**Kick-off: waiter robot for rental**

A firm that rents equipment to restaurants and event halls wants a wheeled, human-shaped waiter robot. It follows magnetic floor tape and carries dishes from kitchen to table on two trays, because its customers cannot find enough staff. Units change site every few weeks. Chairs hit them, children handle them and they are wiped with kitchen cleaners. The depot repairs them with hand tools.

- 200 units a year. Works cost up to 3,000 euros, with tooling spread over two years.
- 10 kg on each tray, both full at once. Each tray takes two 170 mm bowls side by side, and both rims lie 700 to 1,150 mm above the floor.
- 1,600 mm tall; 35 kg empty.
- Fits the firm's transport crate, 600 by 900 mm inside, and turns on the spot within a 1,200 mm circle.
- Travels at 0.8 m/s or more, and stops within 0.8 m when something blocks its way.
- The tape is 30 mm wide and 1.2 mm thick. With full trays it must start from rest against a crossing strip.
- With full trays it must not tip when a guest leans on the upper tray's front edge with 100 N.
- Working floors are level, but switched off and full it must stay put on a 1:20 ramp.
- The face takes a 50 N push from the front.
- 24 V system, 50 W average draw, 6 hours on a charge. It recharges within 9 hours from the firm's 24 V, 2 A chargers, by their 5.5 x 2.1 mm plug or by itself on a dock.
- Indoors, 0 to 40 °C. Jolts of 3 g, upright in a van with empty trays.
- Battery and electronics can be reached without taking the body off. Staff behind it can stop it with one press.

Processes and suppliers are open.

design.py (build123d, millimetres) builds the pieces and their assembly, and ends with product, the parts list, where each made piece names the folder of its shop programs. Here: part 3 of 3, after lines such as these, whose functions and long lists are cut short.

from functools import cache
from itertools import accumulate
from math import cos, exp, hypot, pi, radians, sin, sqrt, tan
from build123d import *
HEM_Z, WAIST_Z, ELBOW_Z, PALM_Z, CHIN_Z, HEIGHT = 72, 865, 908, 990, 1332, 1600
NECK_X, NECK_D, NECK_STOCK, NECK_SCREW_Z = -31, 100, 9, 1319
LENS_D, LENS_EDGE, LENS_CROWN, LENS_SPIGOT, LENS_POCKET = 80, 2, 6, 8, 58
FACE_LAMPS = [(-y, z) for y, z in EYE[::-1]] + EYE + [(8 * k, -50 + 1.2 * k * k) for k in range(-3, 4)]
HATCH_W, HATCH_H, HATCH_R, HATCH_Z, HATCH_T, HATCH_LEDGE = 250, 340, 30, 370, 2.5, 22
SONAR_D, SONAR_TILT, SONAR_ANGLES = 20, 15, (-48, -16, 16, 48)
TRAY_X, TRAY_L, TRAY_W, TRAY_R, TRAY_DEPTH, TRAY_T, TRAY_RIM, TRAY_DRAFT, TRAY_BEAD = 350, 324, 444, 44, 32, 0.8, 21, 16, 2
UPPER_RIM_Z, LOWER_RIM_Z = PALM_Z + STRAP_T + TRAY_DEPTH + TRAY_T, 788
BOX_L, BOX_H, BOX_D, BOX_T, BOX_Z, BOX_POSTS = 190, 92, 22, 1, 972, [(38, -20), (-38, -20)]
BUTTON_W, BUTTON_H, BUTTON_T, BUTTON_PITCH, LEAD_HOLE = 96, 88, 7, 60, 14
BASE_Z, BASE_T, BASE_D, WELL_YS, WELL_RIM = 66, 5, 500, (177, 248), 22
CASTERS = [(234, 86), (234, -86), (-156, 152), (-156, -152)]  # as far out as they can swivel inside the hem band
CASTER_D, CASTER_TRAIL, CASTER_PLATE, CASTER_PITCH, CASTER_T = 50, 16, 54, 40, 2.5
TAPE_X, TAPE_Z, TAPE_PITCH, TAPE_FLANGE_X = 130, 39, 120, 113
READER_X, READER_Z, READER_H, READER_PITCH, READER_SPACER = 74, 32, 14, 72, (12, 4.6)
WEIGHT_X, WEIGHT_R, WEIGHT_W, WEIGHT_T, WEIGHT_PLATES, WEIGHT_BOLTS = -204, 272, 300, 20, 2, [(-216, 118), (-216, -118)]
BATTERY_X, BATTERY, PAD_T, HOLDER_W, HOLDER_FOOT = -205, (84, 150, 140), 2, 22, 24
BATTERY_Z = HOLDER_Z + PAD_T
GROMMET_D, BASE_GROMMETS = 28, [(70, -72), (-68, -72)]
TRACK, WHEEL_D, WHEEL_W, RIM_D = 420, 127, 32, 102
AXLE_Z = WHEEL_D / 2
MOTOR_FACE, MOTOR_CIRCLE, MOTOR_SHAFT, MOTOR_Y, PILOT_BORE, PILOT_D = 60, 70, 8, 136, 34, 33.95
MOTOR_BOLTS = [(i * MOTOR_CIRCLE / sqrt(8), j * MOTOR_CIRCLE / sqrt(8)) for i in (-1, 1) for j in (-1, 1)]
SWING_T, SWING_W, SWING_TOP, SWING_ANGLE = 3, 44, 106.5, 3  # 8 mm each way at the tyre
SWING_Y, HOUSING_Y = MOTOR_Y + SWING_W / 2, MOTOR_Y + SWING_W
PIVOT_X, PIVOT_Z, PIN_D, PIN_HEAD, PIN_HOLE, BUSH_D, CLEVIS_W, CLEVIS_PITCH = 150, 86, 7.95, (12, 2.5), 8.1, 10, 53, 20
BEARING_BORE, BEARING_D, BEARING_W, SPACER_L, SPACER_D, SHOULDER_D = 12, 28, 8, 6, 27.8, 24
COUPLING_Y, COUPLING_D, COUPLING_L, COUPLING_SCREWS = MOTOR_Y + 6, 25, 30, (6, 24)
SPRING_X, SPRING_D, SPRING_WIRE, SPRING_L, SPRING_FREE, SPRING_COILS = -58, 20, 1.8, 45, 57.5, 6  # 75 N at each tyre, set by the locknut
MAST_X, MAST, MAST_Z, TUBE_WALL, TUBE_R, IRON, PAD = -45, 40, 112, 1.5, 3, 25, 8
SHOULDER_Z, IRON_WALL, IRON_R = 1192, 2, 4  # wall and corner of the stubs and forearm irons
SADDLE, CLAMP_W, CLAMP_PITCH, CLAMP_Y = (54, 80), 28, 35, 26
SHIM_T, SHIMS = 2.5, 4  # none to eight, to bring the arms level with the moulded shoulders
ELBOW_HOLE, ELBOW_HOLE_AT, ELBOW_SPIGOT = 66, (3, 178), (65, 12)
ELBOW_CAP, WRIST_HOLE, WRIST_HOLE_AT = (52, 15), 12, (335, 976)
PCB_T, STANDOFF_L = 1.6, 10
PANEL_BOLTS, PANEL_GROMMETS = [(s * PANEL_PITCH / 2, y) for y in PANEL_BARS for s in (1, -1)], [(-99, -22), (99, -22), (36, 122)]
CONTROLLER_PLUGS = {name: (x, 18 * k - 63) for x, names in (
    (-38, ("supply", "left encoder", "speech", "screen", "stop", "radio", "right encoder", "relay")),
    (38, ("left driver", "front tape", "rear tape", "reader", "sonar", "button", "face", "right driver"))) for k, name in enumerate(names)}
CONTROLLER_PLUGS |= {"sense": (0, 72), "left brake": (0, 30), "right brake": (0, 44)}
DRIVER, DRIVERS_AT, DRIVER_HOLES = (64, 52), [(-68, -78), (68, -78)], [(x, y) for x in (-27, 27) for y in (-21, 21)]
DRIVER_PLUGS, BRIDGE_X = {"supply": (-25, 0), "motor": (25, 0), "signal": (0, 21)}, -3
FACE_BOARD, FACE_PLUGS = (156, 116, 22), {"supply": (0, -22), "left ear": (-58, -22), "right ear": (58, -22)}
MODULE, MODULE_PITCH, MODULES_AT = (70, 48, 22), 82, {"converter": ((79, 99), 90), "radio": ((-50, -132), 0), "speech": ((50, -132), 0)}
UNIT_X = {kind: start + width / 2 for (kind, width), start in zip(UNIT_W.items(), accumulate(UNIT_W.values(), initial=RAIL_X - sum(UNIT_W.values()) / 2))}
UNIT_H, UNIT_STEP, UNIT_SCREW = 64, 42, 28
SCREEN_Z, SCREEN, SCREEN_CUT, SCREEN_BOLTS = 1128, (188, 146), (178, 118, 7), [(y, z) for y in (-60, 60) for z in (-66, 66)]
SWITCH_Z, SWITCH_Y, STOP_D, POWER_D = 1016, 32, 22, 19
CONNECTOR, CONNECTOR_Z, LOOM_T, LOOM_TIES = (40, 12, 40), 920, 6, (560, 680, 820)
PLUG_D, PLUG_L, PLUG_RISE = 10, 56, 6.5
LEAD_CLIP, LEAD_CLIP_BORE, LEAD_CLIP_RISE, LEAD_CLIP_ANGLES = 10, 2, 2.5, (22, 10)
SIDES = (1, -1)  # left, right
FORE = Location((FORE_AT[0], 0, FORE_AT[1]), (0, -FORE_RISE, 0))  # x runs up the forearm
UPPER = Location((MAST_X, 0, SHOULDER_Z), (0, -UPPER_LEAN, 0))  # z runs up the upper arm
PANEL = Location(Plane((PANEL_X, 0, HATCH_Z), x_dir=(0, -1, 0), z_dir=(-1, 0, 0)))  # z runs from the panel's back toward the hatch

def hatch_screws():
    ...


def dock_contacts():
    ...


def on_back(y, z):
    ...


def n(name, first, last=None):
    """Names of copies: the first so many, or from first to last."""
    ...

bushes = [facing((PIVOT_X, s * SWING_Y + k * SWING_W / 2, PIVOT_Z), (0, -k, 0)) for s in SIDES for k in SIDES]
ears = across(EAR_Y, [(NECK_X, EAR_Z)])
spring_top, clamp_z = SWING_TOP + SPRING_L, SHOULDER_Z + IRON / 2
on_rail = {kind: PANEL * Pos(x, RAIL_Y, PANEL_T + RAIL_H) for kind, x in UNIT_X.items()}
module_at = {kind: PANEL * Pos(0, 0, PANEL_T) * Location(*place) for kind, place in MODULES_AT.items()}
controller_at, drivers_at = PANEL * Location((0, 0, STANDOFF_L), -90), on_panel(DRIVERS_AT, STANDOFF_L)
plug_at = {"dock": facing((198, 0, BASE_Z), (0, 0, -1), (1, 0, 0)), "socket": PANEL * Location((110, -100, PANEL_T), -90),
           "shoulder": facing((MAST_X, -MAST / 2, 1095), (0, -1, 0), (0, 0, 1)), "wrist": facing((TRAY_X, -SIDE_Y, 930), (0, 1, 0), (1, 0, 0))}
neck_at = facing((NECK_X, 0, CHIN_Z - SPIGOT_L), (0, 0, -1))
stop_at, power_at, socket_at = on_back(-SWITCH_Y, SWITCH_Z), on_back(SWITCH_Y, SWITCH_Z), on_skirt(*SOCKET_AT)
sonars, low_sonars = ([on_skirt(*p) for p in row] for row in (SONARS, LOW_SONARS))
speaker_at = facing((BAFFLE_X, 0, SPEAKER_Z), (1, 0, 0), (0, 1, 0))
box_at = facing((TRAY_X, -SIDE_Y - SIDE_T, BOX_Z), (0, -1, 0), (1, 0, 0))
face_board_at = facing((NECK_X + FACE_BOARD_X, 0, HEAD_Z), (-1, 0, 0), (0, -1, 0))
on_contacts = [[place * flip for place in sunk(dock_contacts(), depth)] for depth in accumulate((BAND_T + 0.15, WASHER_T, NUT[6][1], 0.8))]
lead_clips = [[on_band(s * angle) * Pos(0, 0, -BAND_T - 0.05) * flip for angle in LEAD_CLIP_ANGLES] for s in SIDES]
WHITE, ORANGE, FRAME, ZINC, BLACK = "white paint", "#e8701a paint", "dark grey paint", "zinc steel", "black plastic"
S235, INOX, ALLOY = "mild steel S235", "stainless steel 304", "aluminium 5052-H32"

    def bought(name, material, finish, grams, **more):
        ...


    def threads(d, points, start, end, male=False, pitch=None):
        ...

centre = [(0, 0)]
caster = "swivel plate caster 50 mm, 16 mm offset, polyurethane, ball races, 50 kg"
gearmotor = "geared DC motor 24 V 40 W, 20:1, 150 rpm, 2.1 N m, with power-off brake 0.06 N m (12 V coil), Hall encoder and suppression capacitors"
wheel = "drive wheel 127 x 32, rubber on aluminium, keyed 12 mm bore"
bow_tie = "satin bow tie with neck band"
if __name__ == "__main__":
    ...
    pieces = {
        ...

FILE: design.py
        "Contact washer": bought("large brass washer DIN 9021 6.4 x 18", "brass C260", "brass", 3),
        "Rivet nut": bought("blind rivet nut M6, small head", S235, ZINC, 4, threads=threads(6, centre, -5, -13)),
        "Pivot bush": bought("flanged polymer plain bearing 8 x 10 x 5", "acetal (POM)", "dark grey plastic", 0.4),
        "Droop buffer": bought("rubber buffer sleeve 7.5 x 16 x 14.5", "rubber", "black rubber", 2),
        "Base grommet": bought("rubber grommet for a 28 hole in 5 mm sheet", "rubber", "black rubber", 3),
        "Panel grommet": bought("rubber grommet for a 28 hole in 2 mm sheet", "rubber", "black rubber", 3),
        "Rack grommet": bought("rubber grommet for a 14 hole in 1.5 mm sheet", "rubber", "black rubber", 0.8),
        "Thermal pad": bought("self-adhesive thermal gap pad 24 x 24 x 10, 3 W/mK, squeezed to 8", "silicone", "grey rubber", 12),
        "Waist sleeve": bought("steel spacer ring 6.4 x 11 x 2.5", S235, ZINC, 1.5),
        "Battery pad": bought("self-adhesive foam tape 22 x 3, squeezed to 2", "foam", "black rubber", 1),
        "End pad": bought("self-adhesive foam tape 22 x 2", "foam", "black rubber", 1),
        "Battery mat": bought("self-adhesive rubber mat 80 x 44 x 2", "rubber", "black rubber", 8),
        "Lip pad": bought("self-adhesive foam tape 12 x 3, squeezed to 2", "foam", "black rubber", 0.2),
        "Caster plate": bought(caster, S235, ZINC, 80),
        "Caster fork": bought(caster, S235, ZINC, 65),
        "Caster wheel": bought(caster, "TPU", "black rubber", 45),
        "Gearmotor": bought(gearmotor, S235, "black paint", 1300, threads=threads(5, MOTOR_BOLTS, 0, -8)),
        "Gearmotor shaft": bought(gearmotor, "steel C45", "steel", 15),
        "Coupling": bought("flexible jaw coupling 25 x 30, bores 8 and 12, 5 N m", "aluminium 7075-T6", "aluminium", 32, threads=[
            {"male": False, "d": 4, "pitch": 0.7, "from": [COUPLING_D / 2, 0, z], "to": [d / 2, 0, z]} for d, z in zip((MOTOR_SHAFT, BEARING_BORE), COUPLING_SCREWS)]),
        "Wheel hub": bought(wheel, "aluminium A380", "aluminium", 190),
        "Tyre": bought(wheel, "rubber", "black rubber", 165),
        "Battery": bought("lithium polymer battery 24 V 15 Ah, pack in a hard case with protection board, thermistor and keyed plug", "ABS", "#1f8fc4 plastic", 2500),
        "DIN rail": bought("top hat rail EN 60715 35 x 7.5, punched", S235, ZINC, 35),
        "Fuse holder": bought("rail fuse holder with 16 A fuse", "PA6", "light grey plastic", 55),
        "Breaker": bought("DC circuit breaker 10 A", "PA6", "white plastic", 95),
        "Motor relay": bought("rail relay 16 A, 12 V coil", "PA6", "blue plastic", 60),
        "Return terminal": bought("rail terminal block 4 mm2, six ways", "PA6", "grey plastic", 25),
        "Charge fuse": bought("rail fuse terminal with 3.15 A fuse", "PA6", BLACK, 20),
        "Charge diode": bought("rail terminal with blocking diode 5 A 60 V", "PA6", "grey plastic", 14),
        "End clamp": bought("snap-on end clamp for 35 mm rail", "PA6", "grey plastic", 5),
        "Waist connector": bought("wire-to-wire plug and socket, 18 ways, 4.2 pitch, 6 A, keyed and latched", "PA6", "white plastic", 18),
        "Lead plug": bought("in-line plug and socket 10 mm, 3 ways, 4 A, keyed, in a self-adhesive clip", "PA6", BLACK, 7),
        "Lead clip": bought("self-adhesive cable clip 10 x 10 for a 2 mm wire", "PA6", BLACK, 0.3),
        "Neck connector": bought("snap-in panel socket for a 12 hole with its plug, 2 ways, keyed", "PA6", BLACK, 5),
        "Loom tie": bought("cable tie 4.8 x 250", "PA6", BLACK, 1.5, flexible=True),
        "Connector tie": bought("cable tie 4.8 x 300", "PA6", BLACK, 1.8, flexible=True),
        "Converter": bought("DC-DC converter 24 V to 12 V 3 A", "aluminium A380", "aluminium", 110),
        "Radio module": bought("Wi-Fi, Bluetooth and 4G radio module 12 V 2 W", "ABS", BLACK, 55),
        "Speech module": bought("MP3 speech module with amplifier 12 V 5 W", "ABS", BLACK, 50),
        "Speaker": bought("loudspeaker 66 mm 8 ohm 5 W", S235, "black paint", 110),
        "Tape sensor": bought("magnetic tape sensor 12 V 0.6 W, RS-485", "ABS", BLACK, 110, threads=threads(4, [(s * (TAPE_PITCH / 2 - 15), 0) for s in SIDES], 0, 9)),
        "Card reader": bought("RFID floor card reader 12 V 0.6 W, RS-485", "ABS", BLACK, 70),
        "Ultrasonic sensor": bought(f"push-in ultrasonic sensor 12 V, 2 m range, RS-485, head angled {SONAR_TILT} degrees", "ABS", BLACK, 12),
        "Low ultrasonic sensor": bought("push-in ultrasonic sensor 12 V, 2 m range, RS-485", "ABS", "white plastic", 12),
        "Touch screen": bought("7 inch touch screen 12 V 4 W", "ABS", BLACK, 480),
        "Touch button": bought("touch button panel 12 V", "acrylic", BLACK, 65, threads=threads(4, [(0, s * BUTTON_PITCH / 2) for s in SIDES], 0, 6)),
        "Emergency stop button": bought("latching mushroom emergency stop switch 22 mm, normally closed", "PA6", "red plastic", 45, threads=threads(STOP_D, centre, 0, -14, True, 1)),
        "Stop nut": bought("panel nut M22 x 1", "PA6", BLACK, 2, threads=threads(STOP_D, centre, 0, 5, pitch=1)),
        "Power switch": bought("latching lit push switch 19 mm, 24 V 5 A", INOX, "stainless steel", 22, threads=threads(POWER_D, centre, 0, -14, True, 1)),
        "Switch nut": bought("panel nut M19 x 1", "brass C360", "nickel", 3, threads=threads(POWER_D, centre, 0, 3, pitch=1)),
        "Face LED": bought("rimless blue LED 5 mm 20 mA, long leads", "PC", "#7fd4ff plastic", 0.3),
        "Tie band": bought(bow_tie, "fabric", "#b5121b fabric", 5),
        "Bow tie": bought(bow_tie, "fabric", "#b5121b fabric", 15),
        "Tumbler": bought("glass tumbler", "glass", "clear", 260, prop=True),
        "Dish": bought("melamine dish 170", "melamine", "white plastic", 120, prop=True),
    }

    # ============================================================ Bodies, joints and joins
    bodies, joints, stops, springs = {"frame": ["Base plate-1"]}, [], [], []
    switchgear = ["Fuse holder-1", "Breaker-1", "Motor relay-1", "Return terminal-1", "Charge fuse-1", *n("Charge diode", 2), *n("End clamp", 2)]
    joins = [[a, b, kind] for kind, pairs in {
        "weld": [*[(c, other) for c in n("Mast cheek", 2) for other in ["Mast-1", *n("Mast foot", 2)]],  # MIG
                 *[(f"Swing cheek-{k + 1}", f"Swing web-{k // 2 + 1}") for k in range(4)],
                 *[(c, "Mast-1") for c in ["Mast cap-1", "Speaker bracket-1", *n("Panel bar", 2)]],
                 *[(f"{a}-{k}", f"{b}-{k}") for k in (1, 2) for a, b in (
                     ("Stub flange", "Shoulder stub"), ("Shoulder pad", "Upper iron"), ("Elbow pad", "Upper iron"), ("Hand plate", "Forearm iron"))],
                 *[(c, other) for c in n("Side plate", 2) for other in ["Lower tray-1", "Upper tray-1", *n("Tray strap", 2)]]],  # trays by spots, straps by TIG
        "press": [*[(f"Bearing inner ring-{k + 1}", f"Axle-{k // 2 + 1}") for k in range(4)],
                  *zip(n("Pivot bush", 4), n("Swing cheek", 4)), *zip(n("Droop buffer", 2), n("Guide bolt", 2)),
                  *[(c, "Base plate-1") for c in n("Sensor clinch nut", 6) + n("Strap clinch nut", 2)],
                  *[(c, "Panel-1") for c in n("Board standoff", 12) + n("Clinch nut", 8)],
                  *[(f"{joint} spring pin-{k + 1}", f"{other}-{k // 2 + 1}") for k in range(4) for joint, other in (
                      ("Shoulder", "Stub flange"), ("Shoulder", "Shoulder pad"), ("Elbow", "Forearm iron"), ("Elbow", "Elbow pad"))],
                  *[(c, "Skirt-1") for c in n("Insert", 4)],  # the knurled inserts are melted in
                  *[(c, "Torso-1") for c in n("Insert", 5, 8)], *[(c, "Head-1") for c in n("Insert", 9, 10)],
                  *[(c, "Button case-1") for c in n("Case standoff", 2)]],
        "crimp": [*[(c, "Skirt-1") for c in n("Rivet nut", 5)], *[(c, "Torso-1") for c in n("Rivet nut", 6, 9)]],  # pulled up into a bulge behind the wall
        "snap": [*[(c, "DIN rail-1") for c in switchgear],
                 *[(c, "Skirt-1") for c in n("Ultrasonic sensor", 4) + n("Low ultrasonic sensor", 4)], ("Neck connector-1", "Head-1")],
        "glue": [*[pair for k, side in enumerate(("Left", "Right"), 1) for pair in (  # elastic polyurethane on primed nylon
                     (f"{side} upper arm-1", f"{side} forearm-1"), (f"Shoulder collar-{k}", f"{side} upper arm-1"),
                     (f"{side} elbow cap-1", f"{side} forearm-1"), (f"Hand plate-{k}", f"{side} forearm-1"))],
                 # Mask, ear lenses and ear boards sit on double-sided tape, and are warmed and lifted off to change a board
                 *[(c, other) for c in n("Face cleat", 2) for other in ("Head-1", "Face mask-1")],
                 ("Face window-1", "Face mask-1"),
                 *[(c, "Head-1") for c in n("Ear lens", 2)], *zip(n("Ear board", 2), n("Ear lens", 2)),
                 *[(c, "Battery strap-1") for c in ["Battery pad-1", *n("End pad", 2)]],
                 *[(c, "Battery tray-1") for c in ["Battery mat-1", *n("Lip pad", 2)]], *[(c, "Panel-1") for c in n("Thermal pad", 2)],
                 *[(c, "Hem band-1") for c in n("Lead clip", 4)],
                 *zip(n("Lead plug", 4), ("Base plate-1", "Panel-1", "Mast-1", "Side plate-2"))],
        "solder": [(c, "Face board-1") for c in n("Face LED", len(FACE_LAMPS))],
        "tie": [("Tie band-1", "Torso-1"),  # shut by its own hook
                *[(c, "Mast-1") for c in [*n("Loom tie", len(LOOM_TIES)), "Connector tie-1"]], ("Connector tie-1", "Waist connector-1")],
        "rests": [("Tumbler-1", "Upper tray-1"), ("Dish-1", "Upper tray-1"), ("Dish-2", "Lower tray-1")],
    }.items() for a, b in pairs]

    def share(name, k, count):
        """The copies that belong to the k-th of several like units."""
        return n(name, count * (k - 1) + 1, count * k)

    for k, (s, side) in enumerate(zip(SIDES, ("left", "right")), 1):
        bodies[f"{side} swing arm"] = [
            *(f"{name}-{k}" for name in ("Swing web", "Gearmotor", "Bearing housing", "Bearing spacer", "Bore circlip")), *share("Swing cheek", k, 2),
            *share("Pivot bush", k, 2), *share("Bearing outer ring", k, 2), *share("Motor screw", k, 4), *share("Housing screw", k, 4), *share("Housing nut", k, 4)]
        bodies[f"{side} wheel"] = [
            *(f"{name}-{k}" for name in ("Axle", "Axle spacer", "Gearmotor shaft", "Coupling", "Axle circlip", "Key", "Wheel hub", "Tyre", "Wheel washer", "Wheel screw")),
            *share("Set screw", k, 2), *share("Bearing inner ring", k, 2)]
        joints += [{"name": f"{side} suspension", "type": "hinge", "on": "frame", "moves": f"{side} swing arm",
                    "at": [PIVOT_X, s * SWING_Y, PIVOT_Z], "axis": [0, 1, 0], "range": [-SWING_ANGLE, SWING_ANGLE]},
                   {"name": f"{side} wheel", "type": "hinge", "on": f"{side} swing arm", "moves": f"{side} wheel", "at": [0, s * TRACK / 2, AXLE_Z], "axis": [0, 1, 0]}]
        stops += [{"joint": f"{side} suspension", "at": SWING_ANGLE, "between": [f"Swing web-{k}", f"Spring cap-{k}"]},
                  {"joint": f"{side} suspension", "at": -SWING_ANGLE, "between": [f"Swing web-{k}", f"Droop buffer-{k}"]}]
        springs += [{"copy": f"Spring-{k}", "from": [f"{side} swing arm", [SPRING_X, s * SWING_Y, SWING_TOP]], "to": ["frame", [SPRING_X, s * SWING_Y, spring_top]]}]
    for k, (x, y) in enumerate(CASTERS, 1):
        bodies[f"caster fork {k}"], bodies[f"caster wheel {k}"] = [f"Caster fork-{k}"], [f"Caster wheel-{k}"]
        joints += [{"name": f"caster swivel {k}", "type": "hinge", "on": "frame", "moves": f"caster fork {k}", "at": [x, y, BASE_Z], "axis": [0, 0, 1]},
                   {"name": f"caster wheel {k}", "type": "hinge", "on": f"caster fork {k}", "moves": f"caster wheel {k}",
                    "at": [x - CASTER_TRAIL, y, CASTER_D / 2], "axis": [0, 1, 0]}]

    # ============================================================ Order of assembly
    ABOVE, BELOW, FRONT, BACK, LEFT, RIGHT = (0, 0, 1), (0, 0, -1), (1, 0, 0), (-1, 0, 0), (0, 1, 0), (0, -1, 0)

    def put(copies, way=None, travel=40, **more):
        return {"put": [copies] if isinstance(copies, str) else copies, **({"from": list(way), "travel": travel} if way else {}), **more}

    def along(copies, places, sign=1, travel=30):
        """One step for each copy, along its own axis."""
        return [put(c, tuple(Plane(place).z_dir * sign), travel) for c, place in zip(copies, places)]

    def group(name, *steps):
        return {"group": name, "steps": list(steps)}

    def drive_steps(k, s):
        out, inward = (0, s, 0), (0, -s, 0)
        rings = list(zip(share("Bearing outer ring", k, 2), share("Bearing inner ring", k, 2)))
        return [
            group(f"axle {k}", put(f"Axle-{k}"), put(list(rings[1]), inward, 60), put([f"Axle spacer-{k}", f"Bearing spacer-{k}"], inward, 60),
                  put(list(rings[0]), inward), put(f"Axle circlip-{k}", inward)),
            group(f"axle unit {k}", put(f"Bearing housing-{k}"), put(f"@axle {k}", out, 60), put(f"Bore circlip-{k}", out), put(f"Key-{k}", BELOW)),
            group(f"drive {k}", put(f"Swing web-{k}"), put(share("Swing cheek", k, 2), BELOW), *along(share("Pivot bush", k, 2), bushes[:2], -1),
                  put([f"Gearmotor-{k}", f"Gearmotor shaft-{k}"], inward), put(share("Motor screw", k, 4), path=[[0, 16 * s, 0], [0, 0, -80]]),
                  put(f"Coupling-{k}", out, 50), put(f"@axle unit {k}", out), put(share("Housing screw", k, 4), out),
                  put(share("Housing nut", k, 4), path=[[0, -10 * s, 0], [0, 0, -80]]), put(share("Set screw", k, 2), BELOW),
                  put([f"Wheel hub-{k}", f"Tyre-{k}"], out), put(f"Wheel washer-{k}", out), put(f"Wheel screw-{k}", out)),
            put(f"@drive {k}", ABOVE, 180), put(f"Pivot pin-{k}", out, 120), put(f"Pin clip-{k}", ABOVE)]

    def arm_steps(k, s, side):
        out, inward = (0, s, 0), (0, -s, 0)
        return [
            group(f"forearm iron {k}", put(f"Forearm iron-{k}"), put(f"Hand plate-{k}", ABOVE)),
            group(f"upper iron {k}", put(f"Upper iron-{k}"), put([f"Shoulder pad-{k}", f"Elbow pad-{k}"], inward)),
            group(f"stub {k}", put(f"Shoulder stub-{k}"), put(f"Stub flange-{k}", out)),
            group(f"arm {k}", put(f"{side} forearm-1"), put(f"@forearm iron {k}", tuple(Plane(FORE).x_dir), 460),
                  put(f"@upper iron {k}", path=[[-12, 0, 22], [-1, 0, 8], [0, 0, 80]]), put(share("Elbow screw", k, 2), inward, 60),
                  put(share("Elbow spring pin", k, 2), inward, 60), put(f"{side} elbow cap-1", inward),
                  put(f"{side} upper arm-1", path=[[0, 0, ELBOW_SPIGOT[1]], list(Plane(UPPER).z_dir * 360)]),
                  put(f"@stub {k}", inward), put(share("Shoulder screw", k, 2), inward), put(share("Shoulder spring pin", k, 2), inward),
                  put(f"Shoulder collar-{k}", inward, 160)),
            put(f"@arm {k}", out, 200), put(f"Clamp pad-{k}", path=[[0, 0, 20], [NECK_X - MAST_X, -s * CLAMP_Y, 0], [0, 0, 160]]),
            put(share("Clamp screw", k, 2), path=[[0, 0, 62], [NECK_X - MAST_X, -s * 8, 0], [0, 0, 160]])]

    order = [
        put("Base plate-1"), put(n("Sensor clinch nut", 6), ABOVE), put(n("Strap clinch nut", 2), BELOW), put(n("Base grommet", 2), ABOVE),
        *[put([f"Caster {part}-{k}" for part in ("plate", "fork", "wheel")], BELOW) for k in range(1, 5)],
        put(n("Caster screw", 16), BELOW, 90), put(n("Caster nut", 16), ABOVE),
        put(n("Clevis", 2), ABOVE), put(n("Clevis screw", 4), ABOVE), put(n("Clevis nut", 4), BELOW),
        put(n("Guide bolt", 2), BELOW, 110), put(n("Guide nut", 2), ABOVE, 110), put(n("Droop buffer", 2), ABOVE, 110),
        *drive_steps(1, 1), *drive_steps(2, -1),
        put(n("Spring", 2), ABOVE, 80), put(n("Spring cap", 2), ABOVE, 60), put(n("Spring locknut", 2), ABOVE),
        group("mast", put("Mast-1"), put("Mast cheek-1", LEFT), put("Mast cheek-2", RIGHT), put(n("Mast foot", 2), BELOW),
              put("Mast cap-1", ABOVE), put("Speaker bracket-1", LEFT), put(n("Panel bar", 2), BACK)),
        put("@mast", ABOVE, 120), put(n("Foot screw", 4), BELOW, 90), put("Lead plug-1", BELOW, 90), put("Lead plug-3", RIGHT),
        *[step for k, way in ((1, FRONT), (2, BACK)) for step in (
            group(f"tape sensor {k}", put(f"Tape bracket-{k}"), put(f"Tape sensor-{k}", way), put(share("Sensor screw", k, 2), (-way[0], 0, 0))),
            put(f"@tape sensor {k}", BELOW, 90), put(share("Bracket screw", k, 2), BELOW, 90))],
        put(n("Reader spacer", 2), BELOW, 90), put("Card reader-1", BELOW, 90), put(n("Reader screw", 2), BELOW, 90),
        put("Hem spacer-6", BELOW, 90), put("Spacer nut-1", ABOVE), *[put(c, ABOVE) for c in n("Counterweight", WEIGHT_PLATES)],
        put(n("Weight screw", 2), ABOVE, 70), put(n("Weight nut", 2), BELOW, 90),
        put("Battery tray-1", ABOVE), put(["Battery mat-1", *n("Lip pad", 2)], ABOVE), put("Battery-1", ABOVE),
        group("battery strap", put("Battery strap-1"), put("Battery pad-1", BELOW, 160), put(n("End pad", 2), BELOW, 160)),
        put("@battery strap", ABOVE, 160), put(n("Strap screw", 2), ABOVE, 160),
        group("panel", put("Panel-1"), put(n("Board standoff", 12) + n("Clinch nut", 8), FRONT), put([*n("Panel grommet", 3), *n("Thermal pad", 2), "Lead plug-2"], BACK),
              put([*n("Driver board", 2), "Controller board-1", "DIN rail-1", "Converter-1", "Radio module-1", "Speech module-1"], BACK),
              put(n("Board screw", 12) + n("Module screw", 8), BACK), *[put(c, BACK, 80) for c in switchgear]),
        put("@panel", path=[[-20, 0, 0], [0, 0, 80], [-200, 0, 0]]), put(n("Panel screw", 4), BACK),
        put("Speaker-1", FRONT), put(n("Speaker screw", 4), FRONT), put(n("Speaker nut", 4), path=[[-35, 0, 0], [0, 0, 80]]),
        put("Waist connector-1", RIGHT), put([*n("Loom tie", len(LOOM_TIES)), "Connector tie-1"], in_place="tied"),
        group("torso", put("Torso-1"), put(n("Rivet nut", 6, 9), BELOW), put([*n("Insert", 5, 8), "Emergency stop button-1", "Power switch-1"], BACK, 50),
              put(["Stop nut-1", "Switch nut-1"], path=[[70, 0, 0], [0, 0, -200]])),
        group("body", put("Skirt-1"), put(n("Rivet nut", 5), BELOW), *along(n("Insert", 4), hatch_screws()), *along(n("Ultrasonic sensor", 4), sonars),
              *along(n("Low ultrasonic sensor", 4), low_sonars),
              *along(["Charge socket-1"], [socket_at]), put("Socket nut-1", path=[list(Plane(socket_at).z_dir * -60), [0, 0, -120]]),
              put("@torso", ABOVE), put(n("Waist sleeve", 4), BELOW, 820), put(n("Wide washer", 7, 10), BELOW, 820), put(n("Waist screw", 4), BELOW, 820)),
        put("@body", ABOVE, 1200), put(n("Hem spacer", 5), BELOW, 90),
        group("hem band", put("Hem band-1"), *along(n("Dock contact", 2), dock_contacts()), *along(n("Lead clip", 4), lead_clips[0] + lead_clips[1]),
              *[step for name in ("Contact washer", "Contact nut", "Ring terminal", "Terminal locknut") for step in along(n(name, 2), dock_contacts(), -1)]),
        put("@hem band", BELOW, 90), put(n("Wide washer", 6), BELOW), put(n("Hem screw", 5), BELOW, 60),
        put("Heel-1", BELOW, 60), put("Heel screw-1", BELOW, 60),
        *[put(c, BACK, 130) for c in n("Shoulder shim", SHIMS)],
        *arm_steps(1, 1, "Left"), *arm_steps(2, -1, "Right"),  # the clamps are tightened through the neck once the rack has lined up both hands
        group("button box", put("Button case-1"), put(n("Case standoff", 2), RIGHT), put("Touch button-1", RIGHT), put(n("Button screw", 2), LEFT)),
        group("rack", put("Lower tray-1"), put(n("Side plate", 2), ABOVE), put("Tray strap-1", BACK, 200), put("Tray strap-2", FRONT, 200),
              put("Upper tray-1", ABOVE), put("Rack grommet-1", RIGHT), put("@button box", RIGHT), put([*n("Case screw", 2), "Lead plug-4"], LEFT)),
        put("@rack", path=[[0, 0, 5], [320, 0, 0]]), put(n("Tray washer", 4), ABOVE), put(n("Tray screw", 4), ABOVE, 60),
        put("Touch screen-1", BACK), put(n("Screen screw", 4), BACK),
        group("face", put("Face mask-1"), put("Face board-1", BACK), put(n("Face screw", 4), BACK), put(n("Face LED", len(FACE_LAMPS)), FRONT, 50)),
        group("left ear", put("Ear lens-1"), put("Ear board-1", RIGHT)), group("right ear", put("Ear lens-2"), put("Ear board-2", LEFT)),
        group("head", put("Head-1"), put("Insert-9", FRONT), put("Insert-10", BACK), put("Neck connector-1", BELOW),
              put("@left ear", LEFT), put("@right ear", RIGHT),
              *[put(c, path=[[-15, 0, 0], [0, 0, -40 * s], [80, 0, 0]]) for c, s in zip(n("Face cleat", 2), SIDES)],
              put("@face", FRONT, 90), put("Face window-1", FRONT, 70)),
        put("@head", ABOVE), put("Neck screw-1", FRONT), put("Neck screw-2", BACK),
        put("Hatch-1", BACK), *along(n("Hatch screw", 4), hatch_screws()),
        put("Tie band-1", in_place="tied"), put("Bow tie-1", FRONT),
        put(["Tumbler-1", "Dish-1"], ABOVE), put("Dish-2", path=[[0, 0, 50], [280, 0, 0]]),
    ]

    # ============================================================ Wiring
    def lead(d, colour, *points):
        """Points lie on the frame unless they name their body."""
        return {"d": d, "finish": f"{colour} rubber", "through": [[p[0], list(p[1])] if isinstance(p[0], str) else ["frame", list(p)] for p in points]}

    def behind(place, *depths):
        return [tuple((place * Pos(0, 0, -depth)).position) for depth in depths]

    def onto(place, rise=30):
        """The end of a lead that comes straight onto a terminal."""
        return behind(place, -rise, -rise / 2, 0)

    def over(x, y, z):
        """A point in front of the panel."""
        return tuple((PANEL * Pos(x, y, z)).position)

    def plug(name, pole=0):
        return onto(controller_at * Pos(*CONTROLLER_PLUGS[name], PCB_T) * (Pos(2.5 * pole, 0) if name == "sense" else Pos(0, pole)))

    def driver(k, name, pole=0):
        return onto(drivers_at[k] * Pos(*DRIVER_PLUGS[name], PCB_T) * Pos(0, 2 * pole))

    def terminal(kind, s):
        return onto(on_rail[kind] * Pos(0, s * UNIT_SCREW, UNIT_STEP), 24)

    def lid(kind, x, y=0):
        return onto(module_at[kind] * Pos(x, y, MODULE[2]), 24)

    def inline(name, s):
        """A lead's end at one of the in-line plugs: s is 1 on the side that is pulled off."""
        return [tuple((plug_at[name] * Pos(s * (PLUG_L / 2 + run), 0, PLUG_RISE)).position) for run in (8, 0)]

    def through(k, slot):
        """A lead's own place in one of the panel's grommets, from behind."""
        x, y = PANEL_GROMMETS[k]
        return [over(x + 6.5 * cos(slot * pi / 4), y + 6.5 * sin(slot * pi / 4), z) for z in (-14, 0, 16, 36)]

    def loom(d, colour, slot, below, above):
        """A lead from the panel up the mast to the waist connector, and the one that goes on from there."""
        x, y, top = MAST_X - 15 + 5 * slot, -MAST / 2 - 3.5, CONNECTOR_Z + CONNECTOR[2]
        return [lead(d, colour, *below, *through(2, slot)[::-1], *[(x, y, z) for z in (530, 545, *LOOM_TIES, CONNECTOR_Z)]),
                lead(d, colour, *onto(Pos(x, y, top), 20)[::-1], *above)]

    def from_floor(at, slot):
        """Up through a grommet of the base plate, and through the panel's right one."""
        return [(*at, 54), (*at, 70), (*at, 100), ((at[0] - 30) / 2, -84 - 2 * slot, 190), (-40, -92 - 3 * slot, 315), *through(1, slot)]

    battery = {pole: onto(Pos(BATTERY_X + 24, 40 + 10 * pole, BATTERY_Z + BATTERY[2]))[::-1] for pole in SIDES}
    floor_leads = (("front tape", [(TAPE_X + 12, -80, TAPE_Z), (TAPE_X + 8, -98, TAPE_Z), (100, -96, 40)], (72, -77), 1),
                   ("reader", [(READER_X - 8, -45, READER_Z + 7), (READER_X - 8, -58, READER_Z + 8)], (65, -71), 2),
                   ("rear tape", [(-TAPE_X - 4, -80, TAPE_Z), (-TAPE_X + 6, -92, TAPE_Z), (-92, -88, 40)], BASE_GROMMETS[1], 3))
    tails = [[*behind(place, 20, 30), *behind(place * Pos(0, 20), 40)] for place in low_sonars[::-1] + sonars]
    notch_x = MAST_X + IRON / 2 + 2.4
    cables = [
        lead(3.5, "red", *battery[1], over(-66, 0, 96), *terminal("fuse", -1)),
        lead(3.5, "red", *terminal("fuse", 1)[::-1], over(-65, 133, 86), *terminal("breaker", 1)),
        lead(3.5, "red", *terminal("breaker", -1)[::-1], over(-47, 77, 86), *terminal("relay", -1)),
        lead(3.5, "black", *battery[-1], over(-28, 0, 96), *terminal("terminal", -1)),
        lead(2, "black", *terminal("terminal", -1)[::-1], over(20, 70, 84), *lid("converter", -25, 12)),
        *loom(2, "red", 0, [*terminal("breaker", -1)[::-1], over(-20, 100, 92), over(30, 118, 72)], [(-68, -24, 994), (-74, 0, 1000), *behind(power_at, 46, 32)]),
        *loom(2, "red", 1, [*lid("converter", 25, 12)[::-1], over(54, 126, 56)], [(-67, -24, 1000), (-74, 0, 1006), *behind(power_at * Pos(0, 4, 0), 46, 32)]),
        *loom(2, "black", 0.5, [*lid("converter", -25, 12)[::-1], over(56, 108, 58)], [(-70, -24, 989), (-76, 0, 995), *behind(power_at * Pos(0, -4, 0), 46, 32)]),
        lead(4, "grey", *lid("converter", -25, -12)[::-1], over(60, 58, 62), over(-40, 50, 60), *plug("supply")),
        lead(3, "grey", *onto(on_rail["relay"] * Pos(0, 0, UNIT_H), 14)[::-1], over(0, 84, 98), over(50, 48, 66), *plug("relay")),
        *[lead(3.5, "grey", *start, *from_floor(at, slot), over(70, -28, 50 + 4 * slot), *plug(name)) for name, start, at, slot in floor_leads],
        *[lead(3, "grey", *a, *b[::-1]) for a, b in zip(tails, tails[1:])],
        lead(3, "grey", *tails[-1], (40, 150, 520), (-70, 140, 430), over(-110, 20, 50), over(-20, -16, 64), *plug("sonar")),
        lead(3, "grey", *lid("radio", 25)[::-1], over(-8, -90, 66), over(20, 10, 62), *plug("radio")),
        lead(3, "grey", *lid("speech", -25)[::-1], over(8, -90, 70), over(-20, 10, 66), *plug("speech")),
        lead(3, "black", *lid("speech", 25)[::-1], over(104, -70, 58), *through(1, 7)[::-1], (-38, -92, 385), (-15, -40, 600), (-10, -25, 690), *behind(speaker_at, 70, 45, 28)),
        *loom(4, "grey", 4, [*plug("screen")[::-1], over(14, 56, 58), over(30, 96, 56)], [(-44, -44, 1060), *behind(on_back(-50, SCREEN_Z), 55, 28)]),
        # The face's lead has a loop under the neck, so that the head lifts far enough to be unplugged.
        *loom(3.5, "black", 5, [*plug("face")[::-1], over(44, 10, 68), over(36, 92, 62)],
              [(-16, -30, 1060), (10, -20, 1190), (40, -10, 1195), (50, 0, 1120), (72, 10, 1120), (60, 10, 1200), (10, 4, 1245), *onto(neck_at * Pos(0, 0, 24), 20)]),
        lead(3.5, "black", *behind(neck_at, 14, 35), (-70, 0, 1400), (-60, 0, 1470), *onto(face_board_at * Pos(*FACE_PLUGS["supply"], PCB_T), 40)),
        # The button's lead is laid into the right arm with its irons, and has a plug at each end.
        *loom(3, "black", 6, [*plug("button")[::-1], over(32, 10, 72), over(41, 92, 58)], [(-40, -26, 1030), *inline("shoulder", -1)]),
        lead(3, "black", *inline("shoulder", 1)[::-1], (-40, -44, 1146), (-29, -66, 1178), *[(notch_x, y, SHOULDER_Z) for y in (-105, -138, -146, -153)],
             (-26, -158, 1190), (-16, -163, 1178), (-12, -178, 1140), (-2, -186, 1060), (17, -181, 930), (20, -181, ELBOW_Z), (22, -182, 894), (36, -183, 884),
             (70, -178, 888), (155, -174, 919), (250, -172, 954), (310, -175, 973), *[(WRIST_HOLE_AT[0] + x, y, WRIST_HOLE_AT[1]) for x, y in ((-4, -183), (0, -196))],
             (330, -207, 970), (300, -207, 956), (300, -209, 936), *inline("wrist", -1)),
        lead(3, "black", *inline("wrist", 1)[::-1], (402, -209, 938), (400, -207, 960), (366, -206, BOX_Z), *behind(box_at, 7, 0, -BOX_D)),
        # Each charging inlet has its own plug; from there its plus goes to its own diode, and its minus to the return terminal.
        lead(4, "black", *behind(socket_at, 13, 26), (-195, -112, 165), (-110, -112, 195), *inline("socket", 1)),
        *[lead(2, colour, *inline("socket", -1)[::-1], over(112 + pole, -50, 30), over(100 + pole, 20 + pole, 74), over(10, 62 + pole, 90), *terminal(kind, -1))
          for pole, colour, kind in ((1, "red", "socket diode"), (-1, "black", "terminal"))],
        *[lead(2, colour, *inline("dock", -1)[::-1], (148, -20, 57 + pole), (142, -66, 56 + pole), (124, -82, 55 + pole), (92, -74, 48 + pole),
               *from_floor((74 + pole, -68), 4 + pole / 5), over(84, 20, 70 + pole), over(16, 64, 84 + pole), *terminal(kind, -1))
          for pole, colour, kind in ((1, "red", "dock diode"), (-1, "black", "terminal"))],
        *[lead(2, "red", *terminal(kind, 1)[::-1], over(UNIT_X[kind] - 4, 140, 86), *terminal("charge fuse", 1)) for kind in ("socket diode", "dock diode")],
        lead(2, "red", *terminal("charge fuse", -1)[::-1], over(-50, 108, 96), *terminal("fuse", 1)),
        *[lead(2, "red", *terminal(kind, -1)[::-1], over(20, 56, 80 + 3 * pole), over(62, 14, 62 + 3 * pole), *plug("sense", pole))
          for kind, pole in (("socket diode", 0.5), ("dock diode", 1.5))],
        lead(2, "red", *lid("converter", 25, 12)[::-1], over(76, 96, 60), over(76, 30, 58), *plug("sense", -1.5)),
    ]
    for k, (s, side, colour) in enumerate(zip(SIDES, ("left", "right"), ("red", "black"))):
        arm, x = f"{side} swing arm", DRIVERS_AT[k][0]
        cables += [
            lead(2, colour, *behind(on_contacts[2][k] * Pos(0, 6 * s, 0.4), 0),
                 *[tuple((clip * Pos(0, s * y, LEAD_CLIP_RISE)).position) for clip in lead_clips[k] for y in (-LEAD_CLIP / 2, 0, LEAD_CLIP / 2)],
                 (278, 22 * s, 58), (246, 14 * s, 59), *inline("dock", 1)),
            *loom(2, "red", 2 + k, [*plug("stop", s)[::-1], over(22 + 2 * s, 60, 52), over(28 + 2 * s, 100, 50)],
                  [(-52, -30 + 4 * s, 1002), *behind(stop_at * Pos(-4 * s, 0, 0), 58, 40)]),
            lead(2.5, "red", *terminal("relay", 1)[::-1], over(-44 - 3 * s, 112, 102), over(x / 2 - 30, 0, 84), *driver(k, "supply", -1)),
            lead(2.5, "black", *terminal("terminal", 1)[::-1], over(-28 - 3 * s, 112, 102), over(x / 2 - 24, 0, 80), *driver(k, "supply", 1)),
            *[lead(d, "grey", (arm, (0, y * s, AXLE_Z + r)), (arm, (2, (y + 2) * s, AXLE_Z + r + 8)), (arm, (8, (y + 22) * s, AXLE_Z + 36)), (20, (y + 40) * s, 160),
                   (-36, (88 + y / 4) * s, 310), *through(k, slot), over(-84 * s, end[-1][2] - HATCH_Z, 52), *end)
              for d, y, r, slot, end in ((4.5, 50, 29, 6, driver(k, "motor")), (3, 28, 23, 5, plug(f"{side} brake")), (3.5, 9, 20, 0, plug(f"{side} encoder")))],
            lead(3, "grey", *driver(k, "signal")[::-1], over(x, -47, 54), *plug(f"{side} driver")),
            lead(2.5, "grey", *onto(face_board_at * Pos(*FACE_PLUGS[f"{side} ear"], PCB_T), 40)[::-1], *behind(ears[k], 50, 28, LENS_SPIGOT + PCB_T)),
        ]

    def steer(angle):
        return {f"caster swivel {k}": angle * (1 if x > 0 else -1) for k, (x, _) in enumerate(CASTERS, 1)}

    product = {
        "name": "Restaurant waiter robot, wheeled, guided by magnetic tape",
        "yearly": 200,
        "pieces": pieces,
        "bodies": bodies,
        "joins": joins,
        "joints": joints,
        "stops": stops,
        "springs": springs,

        # The controller ramps at 0.33 m/s2, and stops for an obstacle at 0.8: 0.6 m from 1 m/s. It turns on the spot, and backs only off its dock.
        "drives": [{"joint": f"{side} wheel", "by": [f"Gearmotor-{k}", f"Gearmotor shaft-{k}"], "rated": 2.1, "peak": 4.2, "speed": 900, "brake": True}
                   for k, side in enumerate(("left", "right"), 1)],
        "rolls": {"along": [1, 0, 0], "wheels": [["left wheel", "Tyre-1"], ["right wheel", "Tyre-2"], *[[f"caster wheel {k}", f"Caster wheel-{k}"] for k in range(1, 5)]]},
        "tools": [{"on": f"{name} tray-1", "at": [TRAY_X, 0, rim - TRAY_DEPTH], "payload_kg": 10} for name, rim in (("Upper", UPPER_RIM_Z), ("Lower", LOWER_RIM_Z))],
        "carries": [{"on": ["Upper tray-1"], "newtons": 98}, {"on": ["Lower tray-1"], "newtons": 98}],
        # 24 V: battery (seven cells, 29.4 V full), 16 A fuse, 10 A breaker. Socket and dock contacts charge it at 2 A through a 3.15 A fuse; each has a diode that keeps it dead.
        # Three sense leads give the controller the battery's and both inlets' voltage: it docks when low, and holds the drives off while charging.
        # 24 V drive rail, 9.2 A peak: breaker, motor relay, two driver boards; a two-core lead to each motor.
        # Each driver holds its motor to 4.6 A and reports what it draws; the controller stops when a wheel stalls.
        # 12 V, 3 A: breaker, power switch, converter, controller board, which makes 5 V and 3.3 V from it.
        # The power switch's lamp lies between its switched side and the converter's minus.
        # The stop button feeds the relay's coil and both brake coils (0.25 A each), which the controller switches:
        # it cuts both drives, lets the brakes fall in and leaves the logic on.
        # Encoders (5 V), radio, tape sensors, card reader, ultrasonic chain, screen, speech module and touch button (12 V) each have
        # a plug and a lead on the controller; so has the face board (12 V, switched), which feeds the ear boards. The speech module drives the speaker.
        # Like plugs have like pins. Controller: supply XA 2; stop PH 2, face PH 3, left encoder PH 4, radio PH 5, right encoder PH 6; coils XH 2, button XH 3, bus XH 4,
        # left driver XH 5, sense XH 6, right driver XH 7. Drivers: supply VH 2, left motor VH 3, right motor VH 4, signal as on the controller;
        # the bare driver board has holes for the sockets of either side.
        "cables": cables,
        "order": order,
        "show": [{"light": True, "seconds": 0.5},
                 {"move": {"roll": 700}, "seconds": 2.5},
                 {"move": {"left suspension": 0.5, "right suspension": 0.5, "roll": 800}, "seconds": 0.4},
                 {"move": {"left suspension": 0, "right suspension": 0, "roll": 900}, "seconds": 0.6},
                 {"move": {**steer(180), "roll": 800}, "seconds": 1},
                 {"move": {"roll": 500}, "seconds": 1.5}],
        "tolerances": {"together": [["Stub flange", "Shoulder pad"], ["Forearm iron", "Elbow pad"]]},
        "spec": {"grams": 35000, "size": [None, None, HEIGHT], "volts": 24, "watts": 50, "run_hours": 6, "celsius": [0, 40]},
    }
